We hire remote cameras and their crews to sports broadcasters. We need a radio-controlled, four-wheeled camera rover with a raising mast and a stabilised head, for work along the touchline.

1. We will take 40 a year for our own fleet. Our technicians must be able to swap failed units at the ground with hand tools.
2. Payload is 6 kg: a broadcast box camera with zoom lens, 580 mm long over its hood. It has 3/8-16 base sockets, uses 15 mm lens rods at 60 mm centres and needs 12 V, 30 W.
3. During a shot the lens must rise at least 600 mm within 6 s, from 1.8 m or lower to 2.1 m or higher.
4. Pan must be endless. Tilt must reach 40° up and 45° down. Both must follow play at 100°/s, with the horizon held level.
5. It must drive at 2.5 m/s on mown grass, climb 7° ramps, stand on a 7° bank with the camera raised, and turn round in a 3 m strip.
6. The picture must stay steady while it rolls over grass at walking pace.
7. It must run 2 h on a charge at an average of 250 W. Our chargers serve 48 V packs, which must change without tools.
8. A stop button on the rover must cut drive power to every motion and leave the picture and radio links alive. The wheels must then stop within 2.5 m on level ground.
9. It works in rain, spray and mud.
10. It carries our link case (410 × 230 × 177 mm), link enclosure (376 × 256 × 110 mm) and two antenna units up to 125 mm tall, at least 650 mm above the ground. Together these weigh 5 kg.
11. For transport, lowered and with the camera level, it must stay within 1,250 × 950 × 2,000 mm and 85 kg.
12. The head must also fit our other grips: flat seat, M72 × 2 stem, 6 mm key pin 45 mm off the axis.

## Design

**What the touchline asks of the machine**

1. **Three load cases size it.** They are the raised mast under a sideways 0.2 g, a bump of 3 g, and a stop from full speed. The head and camera float on springs that carry 3 × 5.1 N/mm × 12 mm = 184 N, so I take 18.7 kg at lens height.

**A low, narrow chassis that turns on the spot it has**

2. **Both axles steer.** With 730 mm between axles and 25° of mean lock, the outer tyre sweeps a circle of about 2.6 m. Steering one axle alone gives a circle of about 4.3 m, which fails the 3 m strip. Skid steering would tear the grass.

3. **A core carries two like drive ends.** Each end bolts to the core with four M8 screws and two 8 mm dowels, so one spare serves front and rear once its wheels, whose treads are handed, are swapped across. The core is a frame of 440 × 340 × 97 mm from 6061 plate. Batteries, traction drives, converter and main board hang under its 8 mm deck, which also takes away the heat.

4. **One motor and a differential drive each axle.** Motors in the wheels would put their mass, and leads that flex, outside the springs. The gear motor gives 4 N m. An 18:48 belt makes that 10.7 N m an axle, of which I use 10. Two axles push with 20 / 0.112 = 179 N. A 7° ramp takes 80 N at 67 kg, and grass about 53 N if rolling drag is 8%. At the motor's 10 N m peak the belt pulls 26.7 / 0.0382 = 700 N, and it is rated for 900 N.

5. **Double wishbones carry the wheels.** The drive shafts have their joints 205 mm apart, the same as the wishbone pivots, so they need no sliding joint. Springs of 18 N/mm, compressed by 17 mm, hold about 170 N at each wheel. Travel is 16 mm down and 30 mm up. The tyres are foam-filled, so they can't go flat.

6. **One 15 N m servo steers each axle.** I estimate 4 N m to turn one standing wheel, so about 8 N m for the pair.

**A mast that folds below the lens**

7. **Three tubes, not two.** In the same folded height, with the motor in line, a single screw has about 650 mm of room. Less nut and stop, that leaves about 600 mm of stroke and nothing in hand. Three tubes of 130, 112 and 94 mm give 700 mm.

8. **The two stages have unequal strokes.** The screw climbs 6 mm a turn below and drives 10 mm a turn above, so the strokes are 262 and 438 mm. Both joints then keep about 192 mm of overlap. With these tubes, equal strokes would leave the lower joint 105 mm. At 0.2 g the head puts about 65 N m on that joint. The guides, 169 mm apart, see 385 N; at 82 mm apart they would see about 790 N.

9. **The motor hangs inside the top tube.** Lifting 600 N takes 600 × 0.016 / 2π = 1.5 N m without friction. The motor gives 4 N m, which covers a screw of 40% efficiency. Its brake holds the height without power.

**Keeping grass out of the picture**

10. **Springs first, motors second.** Three sprung legs let the head float 10 mm each way at about 4.5 Hz. Without them, whatever passes the wheels' suspension would reach the lens as a vertical shift, which no rotating axis can correct. Each 16 mm rod runs in two ball bushings 65 mm apart, so a side load doesn't jam it, and it shears a film of grease for damping.

11. **Direct-drive axes.** Geared axes would show their backlash through a long lens. Pan, roll and tilt share one cartridge: a 2.4 N m motor (7 N m peak), a crossed roller bearing and an angle sensor. Once what it carries is unbolted, a cartridge comes out of its barrel after its cap, its board's plugs, three radial screws and its lock (on pan, a set screw).
   - Pan: the one-sided arm sits about 1.0 kg m off balance (estimate), so 0.2 g needs about 2.0 N m.
   - Roll and tilt: a steel weight of about 2.5 kg and a sliding camera balance them, leaving friction and acceleration to the motors.
   - Bearing: rated 290 N m static, against at most about 15 × 29.4 × 0.29 = 128 N m on the roll axis in a 3 g bump.

12. **A single arm and a one-sided yoke** leave the camera open from the other side. A slip ring makes pan endless. Roll and tilt end on padded pins and lock level for transport.

**Power that stops, and power that doesn't**

13. Two 48 V, 360 Wh packs slide in behind side doors held by thumb screws. A contactor, whose coil is in series with the stop button, feeds all eight drives. A separate 24 V converter keeps radios and camera alive, and the cradle's box makes the 12 V.

14. One 7 mm lead winds round the column, so it follows the lift without a chain. It carries power and data to lift and head. Inside the head, wires pass through the hollow shafts.

**How the pieces are made at 40 a year**

- Milled 6061: housings, core walls, collars and cradle. Wishbones, uprights and knuckles are 7075. No tooling delays a change.
- Laser-cut sheet: belly plate, case and radio trays, and doors. Foam seals and felt wipers are cut the same way.
- Turned 6061: column ends and cartridge parts, so that bearing seats run true.
- Column tubes: ground outside, the two larger ones honed inside, and hard anodised. Guide play before anodising is 0.2 mm, and 0.28 mm at the lowest ring, which must pass the foot clamp.
- Sand-cast A356: the yoke, whose curved hollow can't be milled from inside, and the arm lugs.
- Nylon powder printing: battery trays, radio hood and board carriers, which need no draft.
- Moulded PA6-GF30: the rim only, at 160 a year. It parts at its flange with 1:100 draft, so the tool needs no slides.
- Bought: motors, drives, differentials, shafts, dampers, lift screw, bearings, tyres and radios.

**Order of assembly and service**

1. Seal and screw the core together.
2. Build each drive end: motor, differential and belt first, then carriers, corners, lid with servo, dampers and wheels. Bolt both ends on from inside the core.
3. Build the column from the screw outwards and lower it through the deck.
4. Add the isolator leg by leg, then the head from pan to camera.
5. Hang and wire the electrics, fit the cases, balance the camera and close the belly.

For service, the belly plate comes off with ten screws and gives access to the drive-end bolts and plugs. The head leaves by one nut and one plug.

**Check against the brief**

| Need | Verdict |
|---|---|
| 40 a year, units swapped by hand tools | Volume met once the rim tool and casting patterns exist. Head: met. Drive ends and mast to be tested: their servo and column leads pass through glands, so the board plugs must come off first; to end that, each lead needs a sealed plug outside its gland, which isn't in the model yet |
| Payload 6 kg, camera fittings, 12 V | Fittings met: two 3/8-16 screws, 15 mm rods at 60 mm. 12 V met: 4 A gives 48 W, against 30 W for the camera and 15 W for the video transmitter; balance with the full 6 kg to be tested |
| Lens height | Met: 1,626 to 2,326 mm, 700 mm of travel |
| Rise of 600 mm within 6 s | 5 s at 120 mm/s; to be tested with real screw friction |
| Pan and tilt | Met: endless; 45° up and 50° down |
| 100°/s and level horizon | Axes set for 120°/s, roll 45° each way; to be tested |
| 2.5 m/s and 7° ramp | 3 m/s, and 179 N against about 133 N; to be tested on grass |
| Raised on a 7° bank | Tips at about 23° if rigid, less on its springs; to be tested |
| 3 m strip | Met: about 2.6 m |
| Steady picture | To be tested |
| 2 h at 250 W | Met: 720 / 250 = 2.9 h |
| Packs without tools | Met: two thumb screws a door, then a plug and a pull strap |
| Stop | Power cut met: all eight drives hang on the contactor, while picture and radio links run from the 24 V converter; spring brakes give 171 N, so 1.8 m from 3 m/s at 67 kg; to be tested |
| Rain and mud | To be tested |
| Link kit | Met: antennas stand at 740 mm or higher |
| Transport size | Met: about 1,101 × 850 × 1,815 mm; about 865 mm wide if the lens points sideways |
| 85 kg | 67 kg estimated; to be weighed |
| Other grips | Met: flat seat, M72 × 2 stem, 6 mm pin 45 mm off the axis |

**Trade-offs I accept**

- The aluminium arm and yoke and the steel counterweight make a heavy head. The whole could reach 77 kg, and the stop then takes about 2 m.
- Down a 7° ramp the brakes alone need more than 3 m from full speed, so the controller must slow it there.
- The rain cover would meet the pan drum near 60° down, so software stops tilt at 50°.

**Still missing: a guard against tipping and a hold on the arm**

- Raised, the rover relies on its controller to limit speed, torque and lock, and one fault there could tip the mast onto someone. Before release it needs a separate monitor that opens the contactor in time, tested with the mast up.
- The head has no brakes, so during a stop, or on a slope after it, the unbalanced pan can swing into someone. Before release pan needs a brake that holds through both without power and still leaves 45° of downward tilt.

design.py (build123d, millimetres) builds the pieces and their assembly, and ends with product, the parts list, where each made piece names the folder of its shop programs. Part 1 of 4:

FILE: design.py
"""Remote camera rover: a core with two steered drive ends, a three-tube lift, an isolator and a three-axis head."""
from collections import defaultdict
from contextlib import contextmanager
from math import asin, ceil, cos, degrees, hypot, pi, radians, sin

from build123d import *


X, Y, Z = Vector(1, 0, 0), Vector(0, 1, 0), Vector(0, 0, 1)
BOTH = (1, -1)
PITCH = {3: 0.5, 4: 0.7, 5: 0.8, 6: 1, 8: 1.25, 10: 1.5, 12: 1.75}
CLEAR = {3: 3.4, 4: 4.5, 5: 5.5, 6: 6.6, 8: 9}
LEAD_IN, LEAD_D, COLUMN_LEAD_D, COAX_D, CLIP_REACH = 0.5, 6, 7, 5, 12.5
BEARING_PRESS = 0.02  # N7 seats
SHAFT_KEYS, SHAFT_KEY_L = {10: (3, 1.8, 1.4), 12: (4, 2.5, 1.8)}, 20  # DIN 6885 by shaft: width, depth in the shaft, depth in the hub
MOTOR_SHAFT_L, SERVO_SHAFT_L, LIFT_SHAFT_L = 34, 34, 24
GASKET_T, GASKET_W, GASKET_SEAT = 3, 4, 2  # foam, squeezed by a third
SOCKET_SIZES = {"XT60": (16, 8.6, 8.5), "MR60": (19.4, 8.4, 8.5), "Micro-Fit 2x2": (7.3, 7.3, 6.5), "Micro-Fit 2x4": (13.3, 7.3, 6.5), "JST XH 3": (10.2, 6.1, 5.5), "SMA": (8.4, 4.5), "BNC": (14.4, 8.5), "push-pull 4": (12.4, 10.5), "M8 3": (11.4, 7.5), "M8 4": (11.4, 7.5)}

# Running gear. A drive end is drawn about the middle of its axle, with x toward its bumper.
WHEELBASE, TRACK, TYRE_D, TYRE_W = 730, 710, 224, 140
AXLE_Z = TYRE_D / 2
LUGS, LUG_H = 16, 6
RIM_INNER_D, RIM_OUTER_D, DISC_D = 124, 116, 112
RIM_WALL, RIM_RIBS, WHEEL_HEX_L = 3, 8, 7.8
RIM_WEB, RIM_BOSS_D, RIM_STEP_Z, RIM_BEAD_Z, RIM_DRAFT = 4, 33, (-9, -1), (-55, 63), 1 / 100
WHEEL_HEX, AXLE_HEX, GEAR_HEX = 24, 13, 10
PIVOT_Y, ARM_LEN, ARM_Z, ARM_T = 82, 205, 36, 14
KINGPIN_Y = TRACK / 2 - 50
CARRIER_W, UPRIGHT_W, EYE_W, BUSH_FLANGE, SHOULDER = 60, 32, 10.8, 1, 12
KNUCKLE_H, WHEEL_BEARING_Y, CARRIER_SEAT = 56, 20, 44
DROOP, BUMP = -4.5, 8.5  # degrees of the wishbones, 45 mm at the wheel
DAMPER_X, DAMPER_ARM, DAMPER_TOP = 48, 123, (150, 96)
SPRING_D, SPRING_WIRE, SPRING_SEAT, SPRING_FITTED, SPRING_FREE, SPRING_COILS = 35, 4.5, 26, 85, 102, 8
STEER_BALL, BALL_W, STEER_ARM_T = (-48, -15), 15, 10  # from the kingpin
SERVO_X, CRANK_BALL, CRANK_SWING, CRANK_SCREW_Z = -116, (44, 12), 26.5, 17  # the inner wheel turns 30 degrees and the outer 20
ROD_END_LEN, ROD_END_GRIP = 30, 10
HOUSING_X, HOUSING_W, HOUSING_H, HOUSING_WALL, HOUSING_FLOOR, LID_T = (-145, 135), 136, 100, 8, 3, 5
CHIN_X, CHIN_ANGLE = 89, 35
MOTOR_X, MOTOR_WALL_Y, MOTOR_PCD, BELT_Y, BELT_W = 89.3, (-32, -24), 50, -42, 15  # 350 mm HTD 5M belt
MOTOR_TEETH, AXLE_TEETH, BELT_PITCH, PULLEY_PCD = 18, 48, 5, 42
MOTOR_SEAL, BAY_DRAINS, AXLE_FLOAT = (60, 72, 6), [(-32, 0), (68, 30), (68, -46)], 0.2
CARRIER_SCREWS = [(x * 22, z * 20) for x in BOTH for z in BOTH]
LID_SCREWS = [(x, y * 64) for x in (-126, -30, 58, 122) for y in BOTH]
SERVO_SCREWS = [(x, y * 28) for x in (-14, 36) for y in BOTH]
TOWER_SCREWS, TOWER_T = (-48, -16, 16, 48), 12
BUMPER_X, BUMPER_Z, BUMPER_H, BUMPER_SCREW_Y = 180, 30, 30, 45
BUMPER_HOLES = [(-13, s * y) for y in (20, 110, 130, 150) for s in BOTH]
END_SCREWS = [(y * 42, z) for y in BOTH for z in (16, -28)]  # drive end face: four M8 and two 8 mm dowels
END_DOWELS = [(y * 24, -6) for y in BOTH]
CABLE_NOTCH_Y, CABLE_NOTCH_Z, TIE_MOUNT_AT = (30, 54), 33, (-16, HOUSING_W / 2 - HOUSING_WALL, 39)
CABLE_SEAL_X, CABLE_SEAL_T, MOTOR_LEADS, MOTOR_LEAD_Z = (-49, -136), 6, {"phases": (38, 8.2), "sensors": (48.5, 3.6)}, 40  # y and diameter
INNER_POSTS, MIDDLE_POSTS, BUMPER_POSTS = ([(x, s * y) for s in BOTH] for x, y in ((-126, 47), (-40, 47), (163, 85)))
TRAY_Z, TRAY_T = 115, 2

# Core
CORE_L, CORE_W, CORE_Z, CORE_H = 440, 340, 70, 97
SIDE_T, BULKHEAD_T, DECK_T, BELLY_T, DOOR_T = 10, 12, 8, 1.5, 3
CORE_MID, CEILING = CORE_Z + CORE_H / 2, CORE_Z + CORE_H
DECK_Z = CEILING + DECK_T
SIDE_SCREW_X, BULKHEAD_SCREW_Y, CORNER_SCREW_Z = (-190, -92, 196), (-76, 76), (-28, 28)
PLATE_SCREWS = [(x, s * (CORE_W - SIDE_T) / 2) for x in SIDE_SCREW_X for s in BOTH] + [(s * (CORE_L - BULKHEAD_T) / 2, y) for y in BULKHEAD_SCREW_Y for s in BOTH]
LINTEL_SCREW_X = (10, 50, 90)
DECK_SCREWS = PLATE_SCREWS + [(x, s * (CORE_W - SIDE_T) / 2) for x in LINTEL_SCREW_X for s in BOTH]
BATTERY, BATTERY_X, BATTERY_Y = (210, 66, 73), 75, 131
TRAY_SCREWS = [(x * 115, y * 18) for x in BOTH for y in BOTH]
DOOR_X, DOORWAY, DOORWAY_R = 52, (262, 79), 6.5  # with room for fingers at the battery's plug
DOOR_PAD_T, DOOR_PAD_Z, DRAINS = 9, 22, [(x * 196, y * 148) for x in BOTH for y in BOTH]
DOOR_SCREW_X, RAIL_SPAN, RAIL_D, RAIL_OUT, RAIL_BEND, RAIL_Z = 142, 200, 10, 32, 15, 24
BOARD_AT, BOARD_SIZE, BOARD_T, BOARD_GAP = (-139, 0), (120, 150), 1.6, 8
BOARD_SCREWS = [(x * 55, y) for x in BOTH for y in (-70, 0, 70)]
DRIVES_AT, DRIVE_SCREW_X = {"A": (-130, -133), "B": (140, 58)}, 38
CONVERTER_AT, CONTACTOR_AT, CONTACTOR_SCREW_X = (152, -52), (-135, 124), 28
STOP_AT, STOP_POD_H, STOP_SCREW_X = (-178, -92), 64, 19.5
SWITCH_AT, COMB_X, COMB_Y, COMB_SCREWS, COMB_RUNGS = (-125, -92), 12, 88, ((0, 80), (24, 80)), (92, 106, 120, 134)
GLANDS = {"servo A": (-192, 96), "case": (-192, 136), "servo B": (194, -76), "radio": (162, 4), "column": (92, -76)}
SERVICE_AT, SERVICE_SCREW_X, SERVICE_HOLE, SERVICE_HOLE_R = (148, -134), 32, (40, 30), 5
FOOT_D, FOOT_PCD, FOOT_PILOT, FOOT_H, FOOT_FLANGE = 196, 172, 140, 71, 8
NECK_D, NECK_SLITS, NECK_SLIT_W, TUBE_SEAL_Z, FOOT_SEAL_D, FOOT_SEAL_DEPTH = 136, 6, 6, 4, 148, 1.9

# Column
OUTER_D, MIDDLE_D, TOP_D, TUBE_WALL = 130, 112, 94, 3
OUTER_Z, MIDDLE_Z, TOP_Z = (73, 540), (88, 732), (107, 945)
KEY_ANGLE = 48
RADIAL_ANGLES = (60, 180, 300)  # from the key, which lies along x of the column's pieces
BASE_T, PISTON_T, RING_H, BUSH_H, WIPER_T, COLLAR_H, COLLAR_GRIP = 12, 14, 24, 20, 4, 32, 24
MIDDLE_PEG, TOP_PEG, PEG_HOLE, RING_FLAT = 7, 19, 4.1, 0.8
GUIDE_PLAY, GUIDE_SPLIT = 0.2, 10  # on ground and honed tubes, before they are anodised
FOOT_PINCH = 0.08  # the foot clamp narrows the outer tube's bore
VENT_D, VENT_PCD, VENT_ANGLE = 8, 82, 30  # the column breathes and drains through piston, base and belly
KEY_W, KEY_H, KEY_START, KEY_SCREW_PITCH = 10, 3, 165, 80
LOWER_LEAD, UPPER_LEAD, LIFT_STROKE, LIFT_DOWN = 6, 10, 700, 8
LOWER_RANGE, UPPER_RANGE = ([v * lead / (LOWER_LEAD + UPPER_LEAD) for v in (-LIFT_DOWN, LIFT_STROKE - LIFT_DOWN)] for lead in (LOWER_LEAD, UPPER_LEAD))
SPINDLE_PCD, PISTON_PCD, LIFT_MOTOR_PCD, LIFT_MOTOR_L, SPIDER_PCD = 31, 60, 46, 170, 70
PLUG_SPIGOT, PLUG_SKIRT, PLUG_FLANGE, TOP_SEAT_D = 14, 60, 10, 88.8
TOP_SEAT_L = (28, PLUG_SKIRT + 2)
COLUMN_BOXES = {"Column amplifier": 48, "Column receiver": -32}  # degrees from the key
COLUMN_BOX_R, COLUMN_BOX_SCREW, SHELF_T, SHELF_SCREWS, SHELF_SCREW_R = 112, 19, 3, (-36, 6, 48), 61
SHELF_Z = MIDDLE_Z[1] - COLLAR_GRIP + COLLAR_H
COLLAR_LUG, CLAMP_D, CLAMP_H, CLAMP_LUG, CLAMP_SCREW_R, CLAMP_SLIT = 14, 158, 26, 23, 91, 2

# Isolator
SPIDER_Z, SPIDER_T, SPIDER_HUB_R, LEG_R, LEG_ANGLE = TOP_Z[1] + PLUG_FLANGE, 14, 54, 95, -36
ISOLATOR_TRAVEL, BUFFER_T, LEG_Z, LEG_THREAD, LEG_SHANK = 10, 6, (-12, 84), 32, 35
LEG_ROD_D, LEG_ROD_BORE, LEG_ROD_THREAD, LEG_ROD_SEAT, BUSHING_D, BUSHING_L, DAMPING_GAP = 16, 6.8, 21, 6, 24, 30, 0.15
CUSHION_D, CUSHION_T, CUSHION_FITTED, CUSHION_SEAT = 56, 6, 5, 2
PRELOAD_D, PRELOAD_H, PRELOAD_Z, PRELOAD_FLUTES, SPRING_PILOT, SPRING_CAP_T = 66, 26, 43, 12, 3, 8
LEG_THREADS = [(LEG_Z[0], -5.5), (27, PRELOAD_Z + 12)]  # for the nut and the preload ring
ISO_SPRING_D, ISO_SPRING_WIRE, ISO_SPRING_FITTED, ISO_SPRING_FREE, ISO_SPRING_COILS = 48, 4, 60, 72, 6
HEAD_PLATE_D, HEAD_PLATE_Z, HEAD_PLATE_T, HEAD_PLATE_WEB = 220, 1128, 18, 5
LEG_ROD_Z = (LEG_Z[0] - ISOLATOR_TRAVEL - BUFFER_T, HEAD_PLATE_Z - SPIDER_Z + LEG_ROD_SEAT)
MOUNT_THREAD, MOUNT_KEY_R = 72, 45  # keyed flat film mount with castle nut

# Head. A joint cartridge is drawn along z from its housing's front face, with x toward its arm.
PAN_POSE, AXES_Z, PAN_Z, ROLL_X, TILT_Y = 10, 1610, 1208, -280, -184
BARREL_D, CARTRIDGE_D, CARTRIDGE_L, STUB_Z, STUB_R, CABLE_HOLE_Z = 97, 90, 104, 70, 62, 82
ROLL_RANGE, TILT_RANGE = [-45, 45], [-90, 45]
FLANGE_Z, FLANGE_PCD, SHAFT_BORE, HUB_PCD = -11, 46, 30, 50
BEARING_D, BEARING_Z, BEARING_SHOULDERS = (60, 76), (6, 14), (64, 71)  # crossed rollers
RETAINER_PCD, RETAINER_SCREWS, RETAINER_PINCH = 84, 8, 0.1
BARREL_Z, FIXING_Z, FIXING_ANGLES, LOCK_ANGLE, LOCK_STROKE = 12, 22, (90, 210, 330), 45, 5
PIN_R, PIN_ANGLES, PIN_PAD_D = 41.5, (135, 180), 9  # stop pins: roll has both and tilt the first
STATOR_Z, ENCODER_Z, AXIS_BOARD_Z, CAP_THREAD, CAP_GAP = 35, 63, 73, 86, 0.3
CAP_HOLE, CAP_HOLE_Z = 4, 4.5  # for a hook spanner
MAGNET, SENSOR_R, CABLE_HOLE_D = (28, 44, 8), 25.5, 18
AXIS_BOARD_D, AXIS_BOARD_HOLE, AXIS_BOARD_PCD = 82, 20, 72
PHASE_HOLE_AT, PHASE_HOLE_D, SLIP_RING_SCREW = (0, 35), 7, 19
SOCKET_ANGLE, SOCKET_Z, SOCKET_X, SOCKET_SCREWS = -125, 24, 46, [(x * 11, y * 11) for x in BOTH for y in BOTH]
TUBE_D, ARM_WALL, ARM_BEND, ARM_SCREW = 52, 2.5, 225, 20
STUB_L, STUB_BORE, YOKE_WALL, YOKE_FLOOR, YOKE_MOUTH, YOKE_LIP = 45, 38, 3.5, 8, 60, 4
YOKE_HUB_X = (ROLL_X - FLANGE_Z, ROLL_X - FLANGE_Z + 66)
YOKE_ROWS = [(-234, -14, -90, 56, 74), (-229, -75, -80, 56, 78), (-208, -140, -64, 56, 80), (-171, -196, -47, 56, 80), (-117, -236, -25, 54, 78), (-64, -251, -8, 54, 76), (-18, -254, 0, 54, 74)]  # x, y, heading, thickness, height
CRADLE_Y, CRADLE_T, BEAM_Z, BEAM_END = TILT_Y - FLANGE_Z, 12, -52, 232
BEAM_T, BEAM_DEPTH, BEAM_RIB_END, CRADLE_SCREWS = 8, 30, 120, [(s * 36, z) for s in BOTH for z in (-6, -24)]
CAMERA_Y, CAMERA_SCREW_X, CAMERA_SLIDE, CAMERA_PLATE_SCREWS = 25, (-87, -57), (-20, 6), [(x * 22, y * 22) for x in BOTH for y in BOTH]
LENS_ROD_D, LENS_ROD_PITCH, LENS_ROD_Z, LENS_ROD_L, ROD_CLAMP_X = 15, 60, BEAM_Z - 12, 170, 85  # 15 mm lightweight rods
TRANSMITTER_Y, WEIGHT_AT, WEIGHT, LENS_D, LENS_Z = -82, (-118, 213), (100, 40, 70), 90, 24
TRANSMITTER_SCREW_X, JUNCTION_SCREW_X, WEIGHT_TONGUE, WEIGHT_SCREWS = 30, 35, (66, 14), [(-12, s * 8) for s in BOTH]
COVER_T, COVER_HEM = 1, BEAM_Z
COVER_ROWS = [(-152, 58, 118, 5), (-144, 72, 146, 5), (-110, 78, 144, 4), (-70, 76, 144, 4), (-30, 80, 160, 4), (5, 74, 152, 5), (45, 80, 158, 4), (85, 76, 146, 3), (120, 90, 154, 3), (150, 80, 144, 3), (190, 92, 152, 3), (225, 78, 142, 3), (265, 88, 150, 3), (300, 82, 146, 4), (335, 92, 152, 6)]  # x, half width, height over the hem, fullness
SKIRT_ROWS = [(60, 79, 34, 4), (85, 76, 40, 4), (120, 90, 42, 3), (150, 80, 52, 2.5), (190, 92, 54, 2.5), (225, 78, 62, 2), (265, 88, 64, 1.8), (300, 82, 84, 1.5), (335, 92, 70, 1.8)]

# Cases and radios, from the axle of their drive end
CASE_X, CASE, CASE_SEAM, CASE_WALL = 60, (230, 410, 177), 128, 4
BOX_X, BOX, BOX_SEAM = 58, (256, 376, 110), 86
BOX_SCREWS = [(x * 80, y * 140) for x in BOTH for y in BOTH]
BOX_LID_SCREWS = [(x * (BOX[0] / 2 - 12), y * (BOX[1] / 2 - 12)) for x in BOTH for y in BOTH]
BOX_KNOBS = [(75, -60), (-95, -20)]
AERIAL_AT = (83, 236, 62)  # on the black case
HOOD_X, HOOD_SCREWS = -60, [(0, 112), (0, -112)]
HOOD_ROWS = [(0, 0, 180, 256, 24, 0), (20, 0, 194, 264, 40, 3), (38, -2, 180, 250, 26, -3), (56, -2, 190, 260, 48, 3), (72, -6, 168, 238, 28, -2), (92, -12, 160, 232, 46, 2), (110, -16, 108, 184, 30, 0)]  # z, shift, length, width, corner, lean of the fold
RADIO_SCREWS, BOX_GLAND_X, BOX_GLAND_Z = [(-22, 72), (-22, -72)], (20, -45), 50
STALK_AT, WHIP_AT, RADIO_LEAD = (52, -70), (-120, 150), (-22, 32, -3)

# Sockets of the bought units, each in its own frame: kind, mouth, way out, row
MOTOR_SIDE = Vector(0.6, -0.8, 0)
SOCKETS = {
    "Battery": {"power": ("XT60", (-BATTERY[0] / 2, 0, -12), -X, Y)},
    "Traction drive": {"power": ("XT60", (-18, -9, 30), Z, X), "bus": ("JST XH 3", (-18, 10, 30), Z, X), "phases": ("MR60", (16, 10, 30), Z, X), "sensors": ("Micro-Fit 2x4", (16, -9, 30), Z, X)},
    "Traction motor": {"phases": ("MR60", MOTOR_SIDE * 31.5 + Z * 56, MOTOR_SIDE, Z), "sensors": ("Micro-Fit 2x4", MOTOR_SIDE * 31.5 + Z * 74, MOTOR_SIDE, Z)},
    "Control radio": {"stalk": ("SMA", (-22, -44, 0), -Z, X), "whip": ("SMA", (-22, 56, 0), -Z, X)},
    "Data link": {"bus": ("Micro-Fit 2x2", (-20, -55, 47), -Y, X), "aerial": ("BNC", (BOX_GLAND_X[0], 55, 47), Y, X), "column": ("BNC", (BOX_GLAND_X[1], 55, 47), Y, X)},
    "Column amplifier": {"link": ("SMA", (-4, 5, 0), -Z, X), "receiver": ("SMA", (-4, -5, 0), -Z, X)},
    "Column receiver": {"link": ("SMA", (-4, 0, 0), -Z, X)},
    "Junction box": {"bus": ("Micro-Fit 2x2", (0, 0, 0), -Z, X), "camera": ("M8 4", (-28, 0, 16), -X, Y), "video": ("M8 3", (28, 0, 16), X, Y)},
    "Video transmitter": {"power": ("M8 3", (38, 0, 15), X, Y), "picture": ("BNC", (-38, 0, 24), -X, Y)},
    "Camera": {"power": ("push-pull 4", (-129, 10, BEAM_Z + CRADLE_T), -Z, X), "picture": ("BNC", (-129, -30, BEAM_Z + CRADLE_T), -Z, X)},
}


# Features that the pieces share


def polar(r, angle, z=0):
    return Vector(r * cos(radians(angle)), r * sin(radians(angle)), z)


def circle_of(pcd, count, start=0, z=0):
    return [polar(pcd / 2, start + k * 360 / count, z) for k in range(count)]


def along(origin, way, x_dir=None):
    return Plane(Vector(origin), x_dir=x_dir, z_dir=way).location


def rod(d, start, way, length, mode=Mode.ADD):
    with Locations(along(start, way)):
        Cylinder(d / 2, length, align=(Align.CENTER, Align.CENTER, Align.MIN), mode=mode)


def bore(d, start, way, depth):
    rod(d, start, way, depth, Mode.SUBTRACT)


def seat(d, start, way, depth):
    """A bore that fits, with its lead-in."""
    bore(d, start, way, depth)
    with Locations(along(start, way)):
        Cone(d / 2 + LEAD_IN, d / 2, LEAD_IN, align=(Align.CENTER, Align.CENTER, Align.MIN), mode=Mode.SUBTRACT)


def tap(d, start, way, depth):
    """A blind thread, drilled three pitches deeper."""
    bore(d, start, way, depth)
    bore(d - PITCH[d], start, way, depth + 3 * PITCH[d])


def counterbore(d, start, way, sunk, depth):
    bore(CLEAR[d], start, way, depth)
    bore({3: 6.5, 4: 8, 5: 10, 6: 11, 8: 15}[d], start, way, sunk)


def block(x, y, z, r=0, about=Axis.Z, mode=Mode.ADD):
    """A block between the given limits, with its edges along one axis rounded."""
    with BuildPart(mode=Mode.PRIVATE) as box:
        with Locations((sum(x) / 2, sum(y) / 2, sum(z) / 2)):
            Box(abs(x[1] - x[0]), abs(y[1] - y[0]), abs(z[1] - z[0]))
        if r:
            fillet(box.edges().filter_by(about), r)
    add(box.part, mode=mode)


def span(size, middle=0):
    return middle - size / 2, middle + size / 2


def outline(corners):
    """A sketch through corners (x, y) or (x, y, radius)."""
    with BuildSketch(mode=Mode.PRIVATE) as sketch:
        with BuildLine():
            Polyline(*[c[:2] for c in corners], close=True)
        make_face()
        for x, y, r in (c for c in corners if len(c) == 3):
            fillet(sketch.vertices().sort_by_distance((x, y, 0))[0], r)
    return sketch.sketch


def mirrored(corners, about="y"):
    """Half an outline and its mirror image."""
    sx, sy = (-1, 1) if about == "y" else (1, -1)
    return corners + [(sx * c[0], sy * c[1], *c[2:]) for c in corners[::-1]]


def slab(corners, plane, start, end, mode=Mode.ADD):
    extrude(plane.offset(start) * outline(corners), end - start, dir=plane.z_dir, mode=mode)


def hexagon(flats, start, end, mode=Mode.ADD):
    slab([(p.X, p.Y) for p in circle_of(flats / cos(pi / 6), 6)], Plane.XY, start, end, mode)


def turned(profile, edge=0, mode=Mode.ADD):
    """Revolves corners (diameter, z) about z; square outside corners get a chamfer of size edge."""
    points = [Vector(d / 2, z) for d, z in profile]
    sense = sum(a.cross(b).Z for a, b in zip(points, points[1:] + points[:1]))
    corners = []
    for a, b, c in zip(points[-1:] + points, points, points[1:] + points[:1]):
        into, out = b - a, c - b
        if edge and b.X and into.cross(out).Z * sense > 0 and abs(into.dot(out)) < 1e-6 and min(into.length, out.length) > 2.2 * edge:
            corners += [b - into.normalized() * edge, b + out.normalized() * edge]
        else:
            corners.append(b)
    revolve(Plane.XZ * outline([(p.X, p.Y) for p in corners]), Axis.Z, mode=mode)


def ring(inner, outer, start, end, edge=0, mode=Mode.ADD):
    turned([(inner, start), (outer, start), (outer, end), (inner, end)], edge, mode)


def sockets(piece):
    for kind, mouth, out, row in SOCKETS[piece].values():
        *across, depth = SOCKET_SIZES[kind]
        if len(across) == 1:
            bore(*across, mouth, -out, depth)
        else:
            with Locations(along(mouth, out, row)):
                Box(*across, 2 * depth, mode=Mode.SUBTRACT)
        rod(2, Vector(mouth) - out, -out, depth)  # the contacts


def make_ring(inner, outer, height, edge=0):
    with BuildPart() as piece:
        ring(inner, outer, 0, height, edge)
    return piece.part


# Standard parts


def make_cap_screw(d, length):
    head, key = {3: (5.5, 2.5), 4: (7, 3), 5: (8.5, 4), 6: (10, 5), 8: (13, 6), 9.525: (14.3, 8)}[d]
    with BuildPart() as screw:
        turned([(0, -length), (d, -length), (d, 0), (head, 0), (head, 0.9 * d), (head - 0.2 * d, d), (0, d)])
        hexagon(key, 0.45 * d, d, Mode.SUBTRACT)
    return screw.part


def make_button_screw(d, length):
    head, key = {4: (7.6, 2.5), 5: (9.5, 3), 6: (10.5, 4), 8: (14, 5)}[d]
    with BuildPart() as screw:
        turned([(0, -length), (d, -length), (d, 0), (head, 0), (head, 0.08 * d), (0.9 * head, 0.22 * d), (1.25 * key, 0.55 * d), (0, 0.55 * d)])
        hexagon(key, 0.2 * d, d, Mode.SUBTRACT)
    return screw.part


def make_set_screw(d, length):
    with BuildPart() as screw:
        ring(0, d, -length, 0, 0.5)
        hexagon(d / 2, -2, 0, Mode.SUBTRACT)
    return screw.part


def make_shoulder_screw():
    with BuildPart() as screw:
        turned([(0, -11), (6, -11), (6, -2.6), (4.6, -2.6), (4.6, 0), (7.98, 0), (7.98, SHOULDER), (13, SHOULDER), (13, SHOULDER + 5.5), (0, SHOULDER + 5.5)])
        hexagon(4, SHOULDER + 2.2, SHOULDER + 5.5, Mode.SUBTRACT)
    return screw.part


def make_thumb_screw():
    with BuildPart() as screw:
        turned([(0, -12), (5, -12), (5, 0), (10, 0), (10, 7.5), (20, 7.5), (20, 11.5), (0, 11.5)], 0.5)
    return screw.part


def make_box_knob():
    with BuildPart() as knob:
        turned([(0, -10), (4, -10), (4, 0), (10, 0), (10, 12), (18, 14), (18, 26), (0, 26)], 0.5)
    return knob.part


def make_lock_body():
    """An index plunger, drawn out of its hole and turned to its rest."""
    with BuildPart() as body:
        hexagon(12, 0, 5)
        turned([(0, -15), (10, -15), (10, 0), (9, 0), (9, 10), (0, 10)])
        bore(5.05, (0, 0, -15), Z, 25)
        bore(7.1, (0, 0, -4), -Z, 3 + LOCK_STROKE)
    return body.part


def make_lock_pin():
    knob = 10 + LOCK_STROKE
    with BuildPart() as pin:
        turned([(0, -15), (5, -15), (5, -7), (7, -7), (7, -4), (5, -4), (5, knob), (12, knob), (12, knob + 5), (21, knob + 9), (21, knob + 15), (0, knob + 15)], 0.3)
    return pin.part


def make_nut(d, flats, height, collar=0):
    with BuildPart() as nut:
        hexagon(flats, 0, height)
        if collar:
            rod(flats - 1, (0, 0, height), Z, collar)
        bore(d, (0, 0, 0), Z, height + collar)
    return nut.part


def make_post(d, flats, length, stud):
    with BuildPart() as post:
        hexagon(flats, 0, length)
        rod(d, (0, 0, 0), -Z, stud)
        bore(d, (0, 0, length), -Z, min(length - 2, 12))
    return post.part


def make_bush(d, outer, flange, length):
    with BuildPart() as bush:
        turned([(d + 0.04, BUSH_FLANGE - length), (outer - 0.6, BUSH_FLANGE - length), (outer, 1.8 - length), (outer, 0), (flange, 0), (flange, BUSH_FLANGE), (d + 0.04, BUSH_FLANGE)])
    return bush.part


def make_circlip(inner, outer, thick):
    with BuildPart() as clip:
        ring(inner, outer, 0, thick)
        block((0, outer), span(outer / 6), (0, thick), mode=Mode.SUBTRACT)
    return clip.part


def make_insert():
    with BuildPart() as insert:
        ring(4, 5, -8, 0)
    return insert.part


def make_shaft_seal():
    with BuildPart() as seal:
        turned([(12, 2), (14, 1), (15, 5), (19, 5), (19, 0), (22, 0), (22, 7), (13, 7)])
    return seal.part


def make_hole_plug(d, wall):
    """Four barbed fingers catch behind the wall."""
    barb = 0.2 + 0.15 * wall
    with BuildPart() as plug:
        turned([(d - 2.6, 0), (d - 2.6, -wall - 3), (d - 1, -wall - 3), (d + barb, -wall - 0.6), (d + barb, -wall - 0.05), (d - 0.1, -wall - 0.05), (d - 0.1, 0)])
        for wide, long in ((d / 1.8, 2 * d), (2 * d, d / 1.8)):
            Box(wide, long, 30, mode=Mode.SUBTRACT)
        turned([(0, 0), (d + 4, 0), (d + 2, 1.5), (0, 1.5)])
    return plug.part


def make_o_ring(inner, cord):
    with BuildPart() as seal:
        Torus((inner + cord) / 2, cord / 2)
    return seal.part


def key_shape(d, shaft_length, mode=Mode.ADD):
    """A round-ended key toward x, near the end of a shaft that points down."""
    width, sunk, _ = SHAFT_KEYS[d]
    with BuildSketch(Plane.YZ.offset(d / 2 - sunk), mode=Mode.PRIVATE) as plan:
        with Locations((0, 1 + SHAFT_KEY_L / 2 - shaft_length)):
            SlotOverall(SHAFT_KEY_L, width, rotation=90)
    extrude(plan.sketch, width, dir=X, mode=mode)


def key_top(d):
    width, sunk, _ = SHAFT_KEYS[d]
    return d / 2 - sunk + width


def hub_keyway(d, z):
    width, _, deep = SHAFT_KEYS[d]
    block((0, d / 2 + deep), span(width), z, mode=Mode.SUBTRACT)


def make_shaft_key(d):
    with BuildPart() as key:
        key_shape(d, 0)
    return key.part


def make_gland(cable):
    with BuildPart() as gland:
        hexagon(19, 0, 3.5)
        turned([(0, -8), (16, -8), (16, 0), (15, 0), (15, 5.5), (21, 5.5), (21, 19), (15, 25), (0, 25)])
        bore(cable, (0, 0, 25), -Z, 33)
        bore(11, (0, 0, -8), Z, 17)
    return gland.part


def make_p_clip(cable):
    """The cable runs along y, beside the screw."""
    with BuildPart() as clip:
        rod(cable + 4.6, (-CLIP_REACH, -6, cable / 2 + 2.4), Y, 12)
        block((-CLIP_REACH, 6), (-6, 6), (0, 1.6))
        bore(cable, (-CLIP_REACH, -6, cable / 2 + 2.4), Y, 12)
        bore(5.3, (0, 0, 0), Z, 2)
    return clip.part


# Drive end


def damper_foot(angle=0):
    return Vector(0, PIVOT_Y + DAMPER_ARM * cos(radians(angle)), DAMPER_ARM * sin(radians(angle)) - ARM_Z)


def damper_length(angle=0):
    return (Vector(0, *DAMPER_TOP) - damper_foot(angle)).length


def track_rod_ends():
    z = (STEER_ARM_T + BALL_W) / 2
    return Vector(SERVO_X + CRANK_BALL[0], CRANK_BALL[1], z), Vector(STEER_BALL[0], KINGPIN_Y + STEER_BALL[1], z)


def track_rod_length():
    inner, outer = track_rod_ends()
    return round((outer - inner).length) - 2 * (ROD_END_LEN - ROD_END_GRIP)


def pulley_d(teeth):
    return teeth * BELT_PITCH / pi - 1.14


def make_drive_housing():
    side, top, (rear, front) = HOUSING_W / 2, HOUSING_H / 2, HOUSING_X
    inside, nose, (belt_face, motor_face) = side - HOUSING_WALL, front - HOUSING_WALL, MOTOR_WALL_Y
    with BuildPart() as housing:
        slab(mirrored([(rear, side), (front, side, 6)], "x"), Plane.XY, -top, top)
        split(bisect_by=Plane((CHIN_X, 0, -top), z_dir=-Z.rotate(Axis.Y, -CHIN_ANGLE)), keep=Keep.BOTTOM)
        for reach, floor in ((nose, -18), (CHIN_X - 7, HOUSING_FLOOR - top)):
            gear_bay = [(-46, -inside, 11), (reach, -inside, 11), (reach, belt_face, 11), (54, belt_face), (54, motor_face), (reach, motor_face, 11), (reach, inside, 11), (-46, inside, 11)]
            slab(gear_bay, Plane.XY, floor, top, Mode.SUBTRACT)
        block((rear + 12, -52), (-inside, inside), (-top, top), 11, mode=Mode.SUBTRACT)  # steering bay
        block((rear, -30), CABLE_NOTCH_Y, (CABLE_NOTCH_Z, top), mode=Mode.SUBTRACT)
        for s in BOTH:
            seat(CARRIER_SEAT, (0, s * side, 0), -s * Y, HOUSING_WALL)
            block((-94, -56), (s * side, s * (inside - 11)), (-6, 28), 6.5, Axis.Y, Mode.SUBTRACT)  # track rod window
            block((-130, -100), (s * side, s * (side - 5)), (-42, 32), 6.5, Axis.Y, Mode.SUBTRACT)
            block((-94, -36), (s * side, s * (side - 5)), (-42, -12), 6.5, Axis.Y, Mode.SUBTRACT)
            for x, z in CARRIER_SCREWS:
                bore(5, (x, s * side, z), -s * Y, HOUSING_WALL)
            bore(6, (front, s * BUMPER_SCREW_Y, BUMPER_Z), -X, HOUSING_WALL + 1)
        block((front, front - 5), span(104), (-12, 14), 6.5, Axis.X, Mode.SUBTRACT)
        for z in ((-44, -15), (3, 43)):
            block((rear, rear + HOUSING_WALL), span(52), z, 6.5, Axis.X, Mode.SUBTRACT)
        bore(64, (MOTOR_X, side, 0), -Y, side - motor_face)
        bore(MOTOR_SEAL[1], (MOTOR_X, side, 0), -Y, MOTOR_SEAL[2])
        for x, y in BAY_DRAINS:
            bore(4, (x, y, -top), Z, HOUSING_FLOOR)
        bore(64, (MOTOR_X, -side, 0), Y, side + belt_face)
        bore(33, (MOTOR_X, belt_face, 0), Y, 8)
        for k, p in enumerate(circle_of(MOTOR_PCD, 4, 90)):
            bore(CLEAR[6 if k else 5], (MOTOR_X + p.X, belt_face, p.Y), Y, 8)  # the motor swings 0.5 each way about its top screw to set the belt
        for x, y in LID_SCREWS:
            tap(4, (x, y, top), -Z, 9)
        for y, z in END_SCREWS:
            bore(8, (rear, y, z), X, 12)
        for y, z in END_DOWELS:
            seat(8, (rear, y, z), X, 12)
    return housing.part


def make_housing_lid():
    with BuildPart() as lid:
        slab(mirrored([(HOUSING_X[0] + 0.5, HOUSING_W / 2, 2), (HOUSING_X[1], HOUSING_W / 2, 6)], "x"), Plane.XY, 0, LID_T)
        for d, places in ((CLEAR[4], LID_SCREWS), (CLEAR[5], [(DAMPER_X - TOWER_T / 2, y) for y in TOWER_SCREWS]), (5, INNER_POSTS + MIDDLE_POSTS), (4, [(SERVO_X + x, y) for x, y in SERVO_SCREWS]), (20.4, [(SERVO_X, 0)])):
            with Locations(*places):
                Hole(d / 2)
    return lid.part


def make_cable_seal():
    """Closes a cable notch against grit, spray and fingers; the leads go in through its slits."""
    with BuildPart() as seal:
        block(CABLE_NOTCH_Y, (CABLE_NOTCH_Z, HOUSING_H / 2 + 1.4), (0, CABLE_SEAL_T))
        for y, d in MOTOR_LEADS.values():
            bore(d, (y, MOTOR_LEAD_Z, 0), Z, CABLE_SEAL_T)
            block(span(0.6, y), (MOTOR_LEAD_Z, HOUSING_H), (0, CABLE_SEAL_T), mode=Mode.SUBTRACT)
    return seal.part


def make_motor_seal():
    """Closed-cell foam, which the motor squeezes by a quarter; it follows the motor when the belt is set."""
    return make_ring(*MOTOR_SEAL)


def make_pivot_carrier():
    """Carries a differential bearing, its seal and both inner wishbone pivots."""
    side = HOUSING_W / 2
    with BuildPart() as carrier:
        block(span(CARRIER_W), (side, PIVOT_Y + 8), span(2 * ARM_Z + 16))
        for s in BOTH:
            block(span(24), (side, PIVOT_Y + 8), (s * 26, s * 60), 9, Axis.Y, Mode.SUBTRACT)
        rod(CARRIER_SEAT - 0.04, (0, side, 0), -Y, 18)
        chamfer(carrier.edges().filter_by(GeomType.CIRCLE).sort_by(Axis.Y)[0], LEAD_IN)
        seat(32, (0, side - 18, 0), Y, 7 + AXLE_FLOAT)  # H7: the outer ring of the 6804 slides in
        bore(27, (0, side - 18, 0), Y, 9)
        seat(22, (0, PIVOT_Y + 8, 0), -Y, 35)
        for x, z in CARRIER_SCREWS:
            counterbore(5, (x, PIVOT_Y + 8, z), -Y, 10, 22)
        for s in BOTH:
            for z in (ARM_Z, -ARM_Z):
                tap(6, (s * CARRIER_W / 2, PIVOT_Y, z), -s * X, 12.6)
    return carrier.part


def make_wishbone(damper_boss):
    inner, outer = CARRIER_W / 2 + BUSH_FLANGE + 0.1, UPRIGHT_W / 2 + BUSH_FLANGE + 0.1
    half = [(inner, 15, 5.5), (inner, -7), (inner + EYE_W, -7), (inner + EYE_W, 20, 20), (outer + EYE_W, ARM_LEN - 30, 20), (outer + EYE_W, ARM_LEN + 7), (outer, ARM_LEN + 7), (outer, ARM_LEN - 19, 5.5)]
    corners = mirrored(half)
    if damper_boss:
        corners[4:4] = [(33, DAMPER_ARM - 9, 6), (DAMPER_X, DAMPER_ARM - 9), (DAMPER_X, DAMPER_ARM + 9), (31, DAMPER_ARM + 9, 8)]
    with BuildPart() as arm:
        slab(corners, Plane.XY, *span(ARM_T))
        for window in ([(34, 23, 6), (27, 96, 6)], [(26, 103, 6), (19, ARM_LEN - 27, 6)]):
            slab(mirrored(window), Plane.XY, *span(ARM_T), Mode.SUBTRACT)
        for y in (0, ARM_LEN):
            bore(10, (-50, y, 0), X, 100)
        if damper_boss:
            tap(6, (DAMPER_X, DAMPER_ARM, 0), -X, 13)
    return arm.part


def make_upper_wishbone():
    return make_wishbone(False)


def make_lower_wishbone():
    return make_wishbone(True)


def make_upright():
    """A C round the knuckle, drawn about the outer joint of the drive shaft."""
    pivot, jaw = PIVOT_Y + ARM_LEN - KINGPIN_Y, KNUCKLE_H / 2 + BUSH_FLANGE + 0.1
    with BuildPart() as upright:
        slab(mirrored([(-29, ARM_Z + 7, 8), (-14, ARM_Z + 7), (-8, jaw + EYE_W, 5.5), (8, jaw + EYE_W), (8, jaw), (-20, jaw, 5.5)], "x"), Plane.YZ, *span(UPRIGHT_W))
        bore(24, (0, -29, 0), Y, 9)
        bore(10, (0, 0, -50), Z, 100)
        for z in (ARM_Z, -ARM_Z):
            bore(6, (-UPRIGHT_W / 2, pivot, z), X, UPRIGHT_W)
    return upright.part


def make_knuckle():
    (ball_x, ball_y), end = STEER_BALL, WHEEL_BEARING_Y + 22
    with BuildPart() as knuckle:
        slab(mirrored([(ball_x - 8, STEER_ARM_T / 2), (-26, STEER_ARM_T / 2, 9), (-7, KNUCKLE_H / 2), (7, KNUCKLE_H / 2), (21, 10, 6)], "x"), Plane.XZ, -end, 8 - ball_y)
        slab([(22, -8), (ball_x + 8, -8), (ball_x + 8, ball_y - 8, 7), (ball_x - 8, ball_y - 8, 7), (ball_x - 8, -8, 8), (-31, 24, 8), (-31, end), (22, end)], Plane.XY, *span(KNUCKLE_H), Mode.INTERSECT)
        bore(29, (0, -8, 0), Y, end + 8)
        bore(33, (0, -8, 0), Y, 3)  # clears the drive shaft at full lock
        seat(32 - BEARING_PRESS, (0, end, 0), -Y, 22)
        bore(33.7, (0, WHEEL_BEARING_Y + 18, 0), Y, 1.3)  # DIN 472 groove
        bore(6, (0, 0, -KNUCKLE_H / 2), Z, KNUCKLE_H)
        bore(6, (ball_x, ball_y, -STEER_ARM_T / 2), Z, STEER_ARM_T)
    return knuckle.part


def make_shock_tower():
    y, z = DAMPER_TOP[0], DAMPER_TOP[1] - HOUSING_H / 2 - LID_T
    with BuildPart() as tower:
        slab(mirrored([(72, 0, 8), (y + 10, z - 6, 6), (y + 10, z + 10, 8), (y - 12, z + 10, 8), (56, 20, 12)]), Plane.YZ, *span(TOWER_T))
        for s in BOTH:
            bore(6, (-TOWER_T / 2, s * y, z), X, TOWER_T)
            for step in range(3):
                bore(10, (-TOWER_T / 2, s * (88 + 19 * step), 19 + 7.5 * step), X, TOWER_T)
        for at in TOWER_SCREWS:
            tap(5, (0, at, 0), Z, 11)
    return tower.part


def make_bumper():
    back = HOUSING_X[1] - BUMPER_X
    with BuildPart() as bumper:
        slab(mirrored([(0, 158, 20), (-38, 234, 4), (-49, 229, 4), (-26, 150, 12), (-26, 56, 8), (back, 56), (back, 34), (-26, 34, 8)], "x"), Plane.XY, *span(BUMPER_H))
        for s in BOTH:
            counterbore(6, (0, s * BUMPER_SCREW_Y, 0), -X, 28, -back)
            slab([(-4, s * 97, 5.5), (-4, s * 157, 16), (-16, s * 181, 5.5), (-29, s * 175, 5.5), (-22, s * 150, 16), (-22, s * 97, 5.5)], Plane.XY, -BUMPER_H / 2, BUMPER_H / 2 - 4, Mode.SUBTRACT)
        block((-22, -4), (-34, 34), (-BUMPER_H / 2, BUMPER_H / 2 - 4), 5.5, mode=Mode.SUBTRACT)
        for x, y in BUMPER_HOLES:
            bore(CLEAR[6], (x, y, 0), Z, BUMPER_H)
        for x, y in BUMPER_POSTS:
            tap(5, (x - BUMPER_X, y, BUMPER_H / 2), -Z, 10)
    return bumper.part


def make_steering_crank():
    x, y = CRANK_BALL
    with BuildPart() as crank:
        slab(mirrored([(-14.5, 14, 13), (x + 8, y + 9, 7)], "x"), Plane.XY, 0, 10)
        rod(28, (0, 0, 0), Z, 28)
        seat(12, (0, 0, 28), -Z, 28)
        hub_keyway(12, (0, 28))
        bore(5, (0, 0, CRANK_SCREW_Z), X, 15)
        for s in BOTH:
            bore(6, (x, s * y, 0), Z, 10)
    return crank.part


def make_track_rod():
    with BuildPart() as link:
        ring(0, 6, *span(track_rod_length()), LEAD_IN)
    return link.part


def make_road_spring():
    # 18 N/mm; each spring is drawn as the room that its coils fill
    return make_ring(SPRING_D - 2 * SPRING_WIRE, SPRING_D, SPRING_FITTED)


def make_wheel_hub():
    """Wheel pieces are drawn along z from the middle of the tyre, outward."""
    with BuildPart() as hub:
        turned([(0, -12), (20, -12), (20, -6), (42, -6), (42, -1), (0, -1)], LEAD_IN)
        hexagon(WHEEL_HEX - 0.1, -1, WHEEL_HEX_L - 1)  # the wheel nut pinches the rim by 0.2 and then bears on this
        hexagon(AXLE_HEX, -12, 7, Mode.SUBTRACT)
    return hub.part


def drafted(size, length):
    return size + 2 * RIM_DRAFT * length


def tyre_seat():
    """From the inner bead over the step to the outer bead."""
    inner, outer = ([(d / 2, bead), (drafted(d, bead - step) / 2, step)] for d, bead, step in zip((RIM_INNER_D, RIM_OUTER_D), RIM_BEAD_Z, RIM_STEP_Z))
    return inner + outer[::-1]


def make_rim():
    """Moulded: two cups on a ribbed web."""
    flange, under = RIM_INNER_D / 2 + 3, 7 - RIM_WEB
    mouth, wide, narrow, _ = (r - RIM_WALL for r, _ in tyre_seat())
    boss = [(0, -1), (RIM_BOSS_D / 2, -1), (drafted(RIM_BOSS_D, under + 1) / 2, under, 1)]
    inboard = [(narrow - 0.1, under, 1.5), (narrow, RIM_STEP_Z[1]), (wide, RIM_STEP_Z[0]), (mouth + 0.1, -58, LEAD_IN), (flange, -58, LEAD_IN), (flange, RIM_BEAD_Z[0])]
    outboard = [(RIM_OUTER_D / 2, 66, LEAD_IN), (drafted(DISC_D + 0.4, 5) / 2, 66, LEAD_IN), (DISC_D / 2 + 0.2, 61), (DISC_D / 2 - 1, 61), (drafted(DISC_D - 2, -54) / 2, 7, 1.5), (0, 7)]
    with BuildPart() as rim:
        revolve(Plane.XZ * outline(boss + inboard + tyre_seat() + outboard), Axis.Z)
        with Locations(*circle_of(80, RIM_RIBS, 180 / RIM_RIBS, under + RIM_WEB / 2)):
            Cone(22 / 2, drafted(22, RIM_WEB) / 2, RIM_WEB, mode=Mode.SUBTRACT)
        with BuildPart(mode=Mode.PRIVATE) as rib:
            slab([(15, -1), (57, -1), (57, 32), (22, 10), (20, 6), (15, 6)], Plane.XZ, *span(2 * RIM_WALL))
            slab(mirrored([(drafted(RIM_WALL, -abs(z - under)) / 2, z) for z in (-1, under, 32)]), Plane.YZ, 0, flange, Mode.INTERSECT)
        with PolarLocations(0, RIM_RIBS):
            add(rib.part)
        hexagon(WHEEL_HEX, -1, 7, Mode.SUBTRACT)  # 24 mm wheel hexagon
    return rim.part


def make_wheel_disc():
    with BuildPart() as disc:
        turned([(0, 27), (20, 27), (20, 61), (DISC_D, 61), (DISC_D, 63.5), (0, 63.5)], LEAD_IN)
        tap(12, (0, 0, 27), Z, 14)
        for p in circle_of(36, 2, 0, 61):
            bore(4, p, Z, 3)  # for a pin spanner
    return disc.part


def make_left_tyre():
    def section(r, half):
        shoulder = [(72, half - 3), (82, half), (r - 16, half - 1), (r - 9, half - 5), (r - 4.5, half - 12), (r - 2, half - 24), (r, 16)]
        bead = [*tyre_seat()[::-1], (66, RIM_BEAD_Z[0]), (66, -60)]
        return Plane.XZ * outline(mirrored(shoulder, "x") + bead[::-1])

    with BuildPart() as tyre:
        revolve(section(TYRE_D / 2 - LUG_H, TYRE_W / 2 - 2), Axis.Z)
        for s in BOTH:
            with BuildPart(mode=Mode.PRIVATE) as lug:
                revolve(section(TYRE_D / 2, TYRE_W / 2).rotate(Axis.Z, -45), Axis.Z, 90)
                slab([(-44, s), (-30, s), (2, 36 * s), (21, 74 * s), (8, 74 * s), (-10, 38 * s)], Plane.YZ, 84, TYRE_D, Mode.INTERSECT)
            add([lug.part.solid().transformed(rotate=(0, 0, (4 * k + s) * 90 / LUGS)) for k in range(LUGS)])
    return tyre.part


def make_right_tyre():
    with BuildPart() as tyre:
        mirror(make_left_tyre(), Plane.XZ)
    return tyre.part


def make_rod_end_body():
    with BuildPart() as body:
        rod(18, (0, -3.4, 0), Y, 6.8)
        rod(10, (0, 0, -ROD_END_LEN), Z, 22)
        hexagon(11, -ROD_END_LEN, 5 - ROD_END_LEN)
        bore(6, (0, 0, -ROD_END_LEN), Z, 12)
        Sphere(6.38, mode=Mode.SUBTRACT)
    return body.part


def make_rod_end_ball():
    with BuildPart() as ball:
        Sphere(6.35)
        rod(8.4, (0, -BALL_W / 2, 0), Y, BALL_W)
        bore(6, (0, -BALL_W / 2, 0), Y, BALL_W)
    return ball.part


def fork(way, pin):
    """One yoke of a universal joint at the origin: its body lies toward way along z, its pins along x or y."""
    with BuildPart(mode=Mode.PRIVATE) as yoke:
        rod(9, (-9, 0, 0), X, 18)
        block((-9, 9), (-4.5, 4.5), (0, 11 * way))
        block((-4.6, 4.6), (-5, 5), (-11, 11), mode=Mode.SUBTRACT)
        block((-9, 9), (-9, 9), (11 * way, 18 * way))
        rod(17.8, (0, 0, -20), Z, 40, Mode.INTERSECT)
        bore(5.04, (-9, 0, 0), X, 18)
    return yoke.part.rotate(Axis.Z, 90 * (pin == "y"))


def make_joint_cross():
    with BuildPart() as cross:
        Box(9, 9, 7)
        rod(5, (-8.4, 0, 0), X, 16.8)
        rod(5, (0, -8.4, 0), Y, 16.8)
    return cross.part


def make_inner_yoke():
    with BuildPart() as yoke:
        add(fork(-1, "x"))
        rod(12, (0, 0, -18), -Z, 25)
        hexagon(GEAR_HEX - 0.06, -65, -43)
        turned([(8, -65), (14, -65), (14, -60)], mode=Mode.SUBTRACT)
    return yoke.part


def make_drive_shaft():
    with BuildPart() as shaft:
        add(fork(1, "y"))
        add(fork(-1, "y").moved(Pos(0, 0, ARM_LEN)))
        rod(10, (0, 0, 18), Z, ARM_LEN - 36)
    return shaft.part


def make_stub_axle():
    with BuildPart() as axle:
        add(fork(1, "x"))
        turned([(0, 17), (20, 17), (20, WHEEL_BEARING_Y), (15, WHEEL_BEARING_Y), (15, WHEEL_BEARING_Y + 17.5), (12, WHEEL_BEARING_Y + 17.5), (12, 88), (0, 88)], 0.3)
        hexagon(AXLE_HEX - 0.1, WHEEL_BEARING_Y + 17, 55)
        ring(14.2, 16, WHEEL_BEARING_Y + 17.5, 55, mode=Mode.SUBTRACT)
    return axle.part


def make_differential():
    """Drawn along z, which points away from the belt."""
    with BuildPart() as case:
        turned([(15.1, -57), (19, -57), (20, -56.5), (20, -50), (24, -50), (24, BELT_Y + BELT_W / 2), (56, BELT_Y + BELT_W / 2), (56, 24), (34, 36), (24, 36), (24, 50), (20, 50), (20, 56.5), (19, 57), (15.1, 57), (15.1, 18.1), (42, 18.1), (42, -18.1), (15.1, -18.1)])
        rod(6, (-22, 0, 0), X, 44)
        for s in BOTH:
            with Locations(along((s * 21.5, 0, 0), -s * X)):
                Cone(12, 7, 9, align=(Align.CENTER, Align.CENTER, Align.MIN))  # planet bevels
        for p in circle_of(PULLEY_PCD, 4, 45, BELT_Y + BELT_W / 2):
            bore(4, p, Z, 11)
    return case.part


def make_side_gear():
    with BuildPart() as gear:
        turned([(0, 8), (24, 8), (38, 13.5), (38, 18), (15, 18), (15, 57), (0, 57)])
        hexagon(GEAR_HEX, 33, 57, Mode.SUBTRACT)
        turned([(0, 55), (8.6, 55), (12.6, 57), (0, 57)], mode=Mode.SUBTRACT)
    return gear.part


def pulley_teeth(teeth, start, end):
    with BuildSketch(Plane.XY.offset(start), mode=Mode.PRIVATE) as wheel:
        Circle(pulley_d(teeth) / 2)
        with PolarLocations(pulley_d(teeth) / 2 - 0.6, teeth):
            Circle(1.55, mode=Mode.SUBTRACT)
    extrude(wheel.sketch, end - start)


def make_axle_pulley():
    with BuildPart() as pulley:
        pulley_teeth(AXLE_TEETH, *span(BELT_W))
        bore(24.04, (0, 0, -10), Z, 20)
        for p in circle_of(PULLEY_PCD, 4, 45, -BELT_W / 2):
            counterbore(4, p, Z, 7, BELT_W)
    return pulley.part


def make_motor_pulley():
    with BuildPart() as pulley:
        pulley_teeth(MOTOR_TEETH, -8, 8)
        turned([(0, 8), (33, 8), (33, 9), (0, 9)])
        turned([(0, -8), (33, -8), (33, -9), (24, -9), (24, -16), (0, -16)])
        bore(10, (0, 0, -16), Z, 25)
        hub_keyway(10, (-16, 9))
        bore(5, (0, 0, -12.5), X, 12)
    return pulley.part


def make_drive_belt():
    big, small = pulley_d(AXLE_TEETH) / 2, pulley_d(MOTOR_TEETH) / 2
    lean = 90 - degrees(asin((big - small) / MOTOR_X))
    with BuildPart() as belt:
        with BuildSketch():
            for back, mode in ((1.7, Mode.ADD), (0, Mode.SUBTRACT)):
                a, b = ([centre + polar(r + back, s * lean) for s in BOTH] for centre, r in ((Vector(), big), (X * MOTOR_X, small)))
                with BuildLine():
                    ThreePointArc(a[0], (-big - back, 0), a[1])
                    Line(a[1], b[1])
                    ThreePointArc(b[1], (MOTOR_X + small + back, 0), b[0])
                    Line(b[0], a[0])
                make_face(mode=mode)
        extrude(amount=BELT_W / 2, both=True)
    return belt.part


def make_traction_motor():
    """Its face lies on z = 0, and the shaft points down."""
    with BuildPart() as motor:
        turned([(10.1, -3), (32, -3), (32, 0), (62, 0), (62, 36), (63, 36), (63, 108), (56, 108), (56, 138), (0, 138), (0, 30), (10.1, 30)], 1)
        for p in circle_of(MOTOR_PCD, 4):
            bore(5, p, Z, 10)
        sockets("Traction motor")
    return motor.part

def make_motor_shaft(d, inside, out):
    """The output of a geared motor, pointing down, with a keyseat toward x."""
    with BuildPart() as shaft:
        ring(0, d, -out, inside, LEAD_IN)
        key_shape(d, out, Mode.SUBTRACT)
    return shaft.part


def make_steering_servo():
    with BuildPart() as servo:
        block((-24, 46), (-22, 22), (0, 46), 8)
        chamfer(servo.edges().group_by(Axis.Z)[-1], 2)
        block((-20, 42), (-34, 34), (0, 4), 4)
        rod(20, (0, 0, 0), -Z, 3)
        rod(14, (-24, 0, 30), -X, 6)
        bore(12.1, (0, 0, -3), Z, 23)
        for x, y in SERVO_SCREWS:
            bore(CLEAR[4], (x, y, 0), Z, 4)
    return servo.part


def damper_eye(z):
    rod(16, (0.1 - SHOULDER / 2, 0, z), X, SHOULDER - 0.2)
    bore(8.04, (-SHOULDER / 2, 0, z), X, SHOULDER)


def make_damper_body():
    """Both halves of the damper are drawn from its lower eye, at ride height."""
    length, seat_z = damper_length(), SPRING_SEAT + SPRING_FITTED
    with BuildPart() as body:
        turned([(6.1, 66), (22, 66), (22, seat_z - 4), (25, seat_z - 4), (25, seat_z), (37, seat_z), (37, seat_z + 5), (24, seat_z + 5), (24, length - 17), (10, length - 14), (10, length - 5), (0, length - 5), (0, 118), (18.1, 118), (18.1, 71), (6.1, 71)])
        damper_eye(length)
    return body.part


def make_damper_rod():
    buffer, piston = 66 - damper_length() + damper_length(BUMP), 71 + damper_length(DROOP) - damper_length()
    with BuildPart() as stem:
        turned([(0, 5), (10, 5), (10, 15), (16, 18), (16, 22), (6, 22), (6, SPRING_SEAT + 4), (16, SPRING_SEAT + 4), (14, buffer), (6, buffer), (6, piston), (18, piston), (18, piston + 6), (0, piston + 6)])
        damper_eye(0)
    return stem.part


def make_spring_cup():
    with BuildPart() as cup:
        turned([(6, 22), (16, 22), (16, 20), (20, 20), (37, SPRING_SEAT - 2), (37, SPRING_SEAT), (25, SPRING_SEAT), (25, SPRING_SEAT + 4), (6, SPRING_SEAT + 4)])
        block((-20, 0), span(6), (0, 40), mode=Mode.SUBTRACT)
        block((-20, 0), span(16), (0, 22), mode=Mode.SUBTRACT)
    return cup.part


# Core


def edge_threads(places):
    for x, y in places:
        for s in BOTH:
            tap(4, (x, y, s * CORE_H / 2), -s * Z, 10)


def make_side_plate():
    with BuildPart() as plate:
        Box(CORE_L, SIDE_T, CORE_H)
        for rim, depth in ((0, SIDE_T), (GASKET_W, GASKET_SEAT)):
            block(span(DOORWAY[0] + 2 * rim, DOOR_X), (SIDE_T / 2, SIDE_T / 2 - depth), span(DOORWAY[1] + 2 * rim), DOORWAY_R + rim, Axis.Y, Mode.SUBTRACT)
        block((-200, -104), (SIDE_T / 2, -3), (-33, 33), 10, Axis.Y, Mode.SUBTRACT)
        edge_threads([(x, 0) for x in SIDE_SCREW_X])
        for s in BOTH:
            bore(5, (DOOR_X + s * DOOR_SCREW_X, SIDE_T / 2, 0), -Y, SIDE_T)
            for x in LINTEL_SCREW_X:
                bore(4, (x, 0, s * CORE_H / 2), -s * Z, (CORE_H - DOORWAY[1]) / 2)
            for z in CORNER_SCREW_Z:
                bore(CLEAR[5], (s * (CORE_L - BULKHEAD_T) / 2, SIDE_T / 2, z), -Y, SIDE_T)
    return plate.part


def make_bulkhead():
    face, half, drop = BULKHEAD_T / 2, CORE_W / 2 - SIDE_T, AXLE_Z - CORE_MID
    with BuildPart() as bulkhead:
        Box(BULKHEAD_T, 2 * half, CORE_H)
        block(span(BULKHEAD_T), CABLE_NOTCH_Y, (CABLE_NOTCH_Z + drop, HOUSING_H / 2 + drop), 6.5, Axis.X, Mode.SUBTRACT)
        block((face, -3), span(48), (0, 40), 10, Axis.X, Mode.SUBTRACT)
        edge_threads([(0, y) for y in BULKHEAD_SCREW_Y])
        for s in BOTH:
            block((face, -3), (s * 60, s * 143), (-33, 33), 10, Axis.X, Mode.SUBTRACT)
            for z in CORNER_SCREW_Z:
                tap(5, (0, s * half, z), -s * Y, 11)
        for y, z in END_SCREWS:
            bore(CLEAR[8], (face, y, z + drop), -X, BULKHEAD_T)
        for y, z in END_DOWELS:
            seat(8.05, (face, y, z + drop), -X, BULKHEAD_T)
    return bulkhead.part


def deck_holes():
    """Places by diameter; whole diameters up to 16 are tapped."""
    def pair(at, reach):
        return [(at[0] + s * reach, at[1]) for s in BOTH]

    return {
        FOOT_PILOT + 0.4: [(0, 0)],
        20.4: [STOP_AT],
        CLEAR[4]: DECK_SCREWS + pair(STOP_AT, STOP_SCREW_X),
        16: [*GLANDS.values(), SWITCH_AT],
        8: [(p.X, p.Y) for p in circle_of(FOOT_PCD, 6, KEY_ANGLE)],
        4: [(BATTERY_X + x, s * BATTERY_Y + y) for x, y in TRAY_SCREWS for s in BOTH] + [p for at in (*DRIVES_AT.values(), CONVERTER_AT) for p in pair(at, DRIVE_SCREW_X)] + pair(CONTACTOR_AT, CONTACTOR_SCREW_X) + pair(SERVICE_AT, SERVICE_SCREW_X) + [(s * x, s * y) for x, y in COMB_SCREWS for s in BOTH],
        3: [(BOARD_AT[0] + x, BOARD_AT[1] + y) for x, y in BOARD_SCREWS],
    }


def make_deck():
    with BuildPart() as deck:
        block(span(CORE_L), span(CORE_W), (0, DECK_T), 3)
        block(*map(span, SERVICE_HOLE, SERVICE_AT), (0, DECK_T), SERVICE_HOLE_R, mode=Mode.SUBTRACT)  # over the battery's gauge
        for d, places in deck_holes().items():
            with Locations(*places):
                Hole(d / 2)
    return deck.part


def make_belly_plate():
    """The core is sealed from above and drained below; batteries and boards hang clear of this floor."""
    with BuildPart() as belly:
        block(span(CORE_L), span(CORE_W), (0, BELLY_T), 3)
        with Locations(*PLATE_SCREWS):
            Hole(CLEAR[4] / 2)
        with Locations(*DRAINS):
            Hole(1.5)
        with Locations(*circle_of(VENT_PCD, 3, KEY_ANGLE - VENT_ANGLE)):  # between the vents of the lift base, which keeps splashes out
            Hole(VENT_D / 2)
    return belly.part


def make_battery_door():
    with BuildPart() as door:
        block(span(2 * DOOR_SCREW_X + 22), span(CORE_H - 6), (0, DOOR_T), 8)
        with Locations(*[(s * x, y) for s in BOTH for x, y in ((DOOR_SCREW_X, 0), (RAIL_SPAN / 2, RAIL_Z))]):
            Hole(CLEAR[5] / 2)
    return door.part


def make_door_pad():
    """Squeezed by a third, two of them hold the battery in its tray, above and below its strap."""
    with BuildPart() as pad:
        block(span(150), span(16), (0, DOOR_PAD_T), 4)
    return pad.part


def gasket_outline(opening, r, height, mode=Mode.ADD):
    block(*(span(size + 2 * GASKET_W) for size in opening), (0, height), r + GASKET_W, mode=mode)


def make_gasket(opening, r):
    with BuildPart() as gasket:
        gasket_outline(opening, r, GASKET_T)
        block(*map(span, opening), (0, GASKET_T), r, mode=Mode.SUBTRACT)
    return gasket.part


def make_door_gasket():
    return make_gasket(DOORWAY, DOORWAY_R)


def make_cover_gasket():
    return make_gasket(SERVICE_HOLE, SERVICE_HOLE_R)


def make_side_rail():
    half = RAIL_SPAN / 2
    with BuildPart() as rail:
        with BuildLine():
            FilletPolyline((-half, 0, 0), (-half, 0, RAIL_OUT), (half, 0, RAIL_OUT), (half, 0, 0), radius=RAIL_BEND)
        with BuildSketch(Plane.XY.shift_origin((-half, 0, 0))):
            Circle(RAIL_D / 2)
        sweep()
        for s in BOTH:
            tap(5, (s * half, 0, 0), Z, 11)
    return rail.part
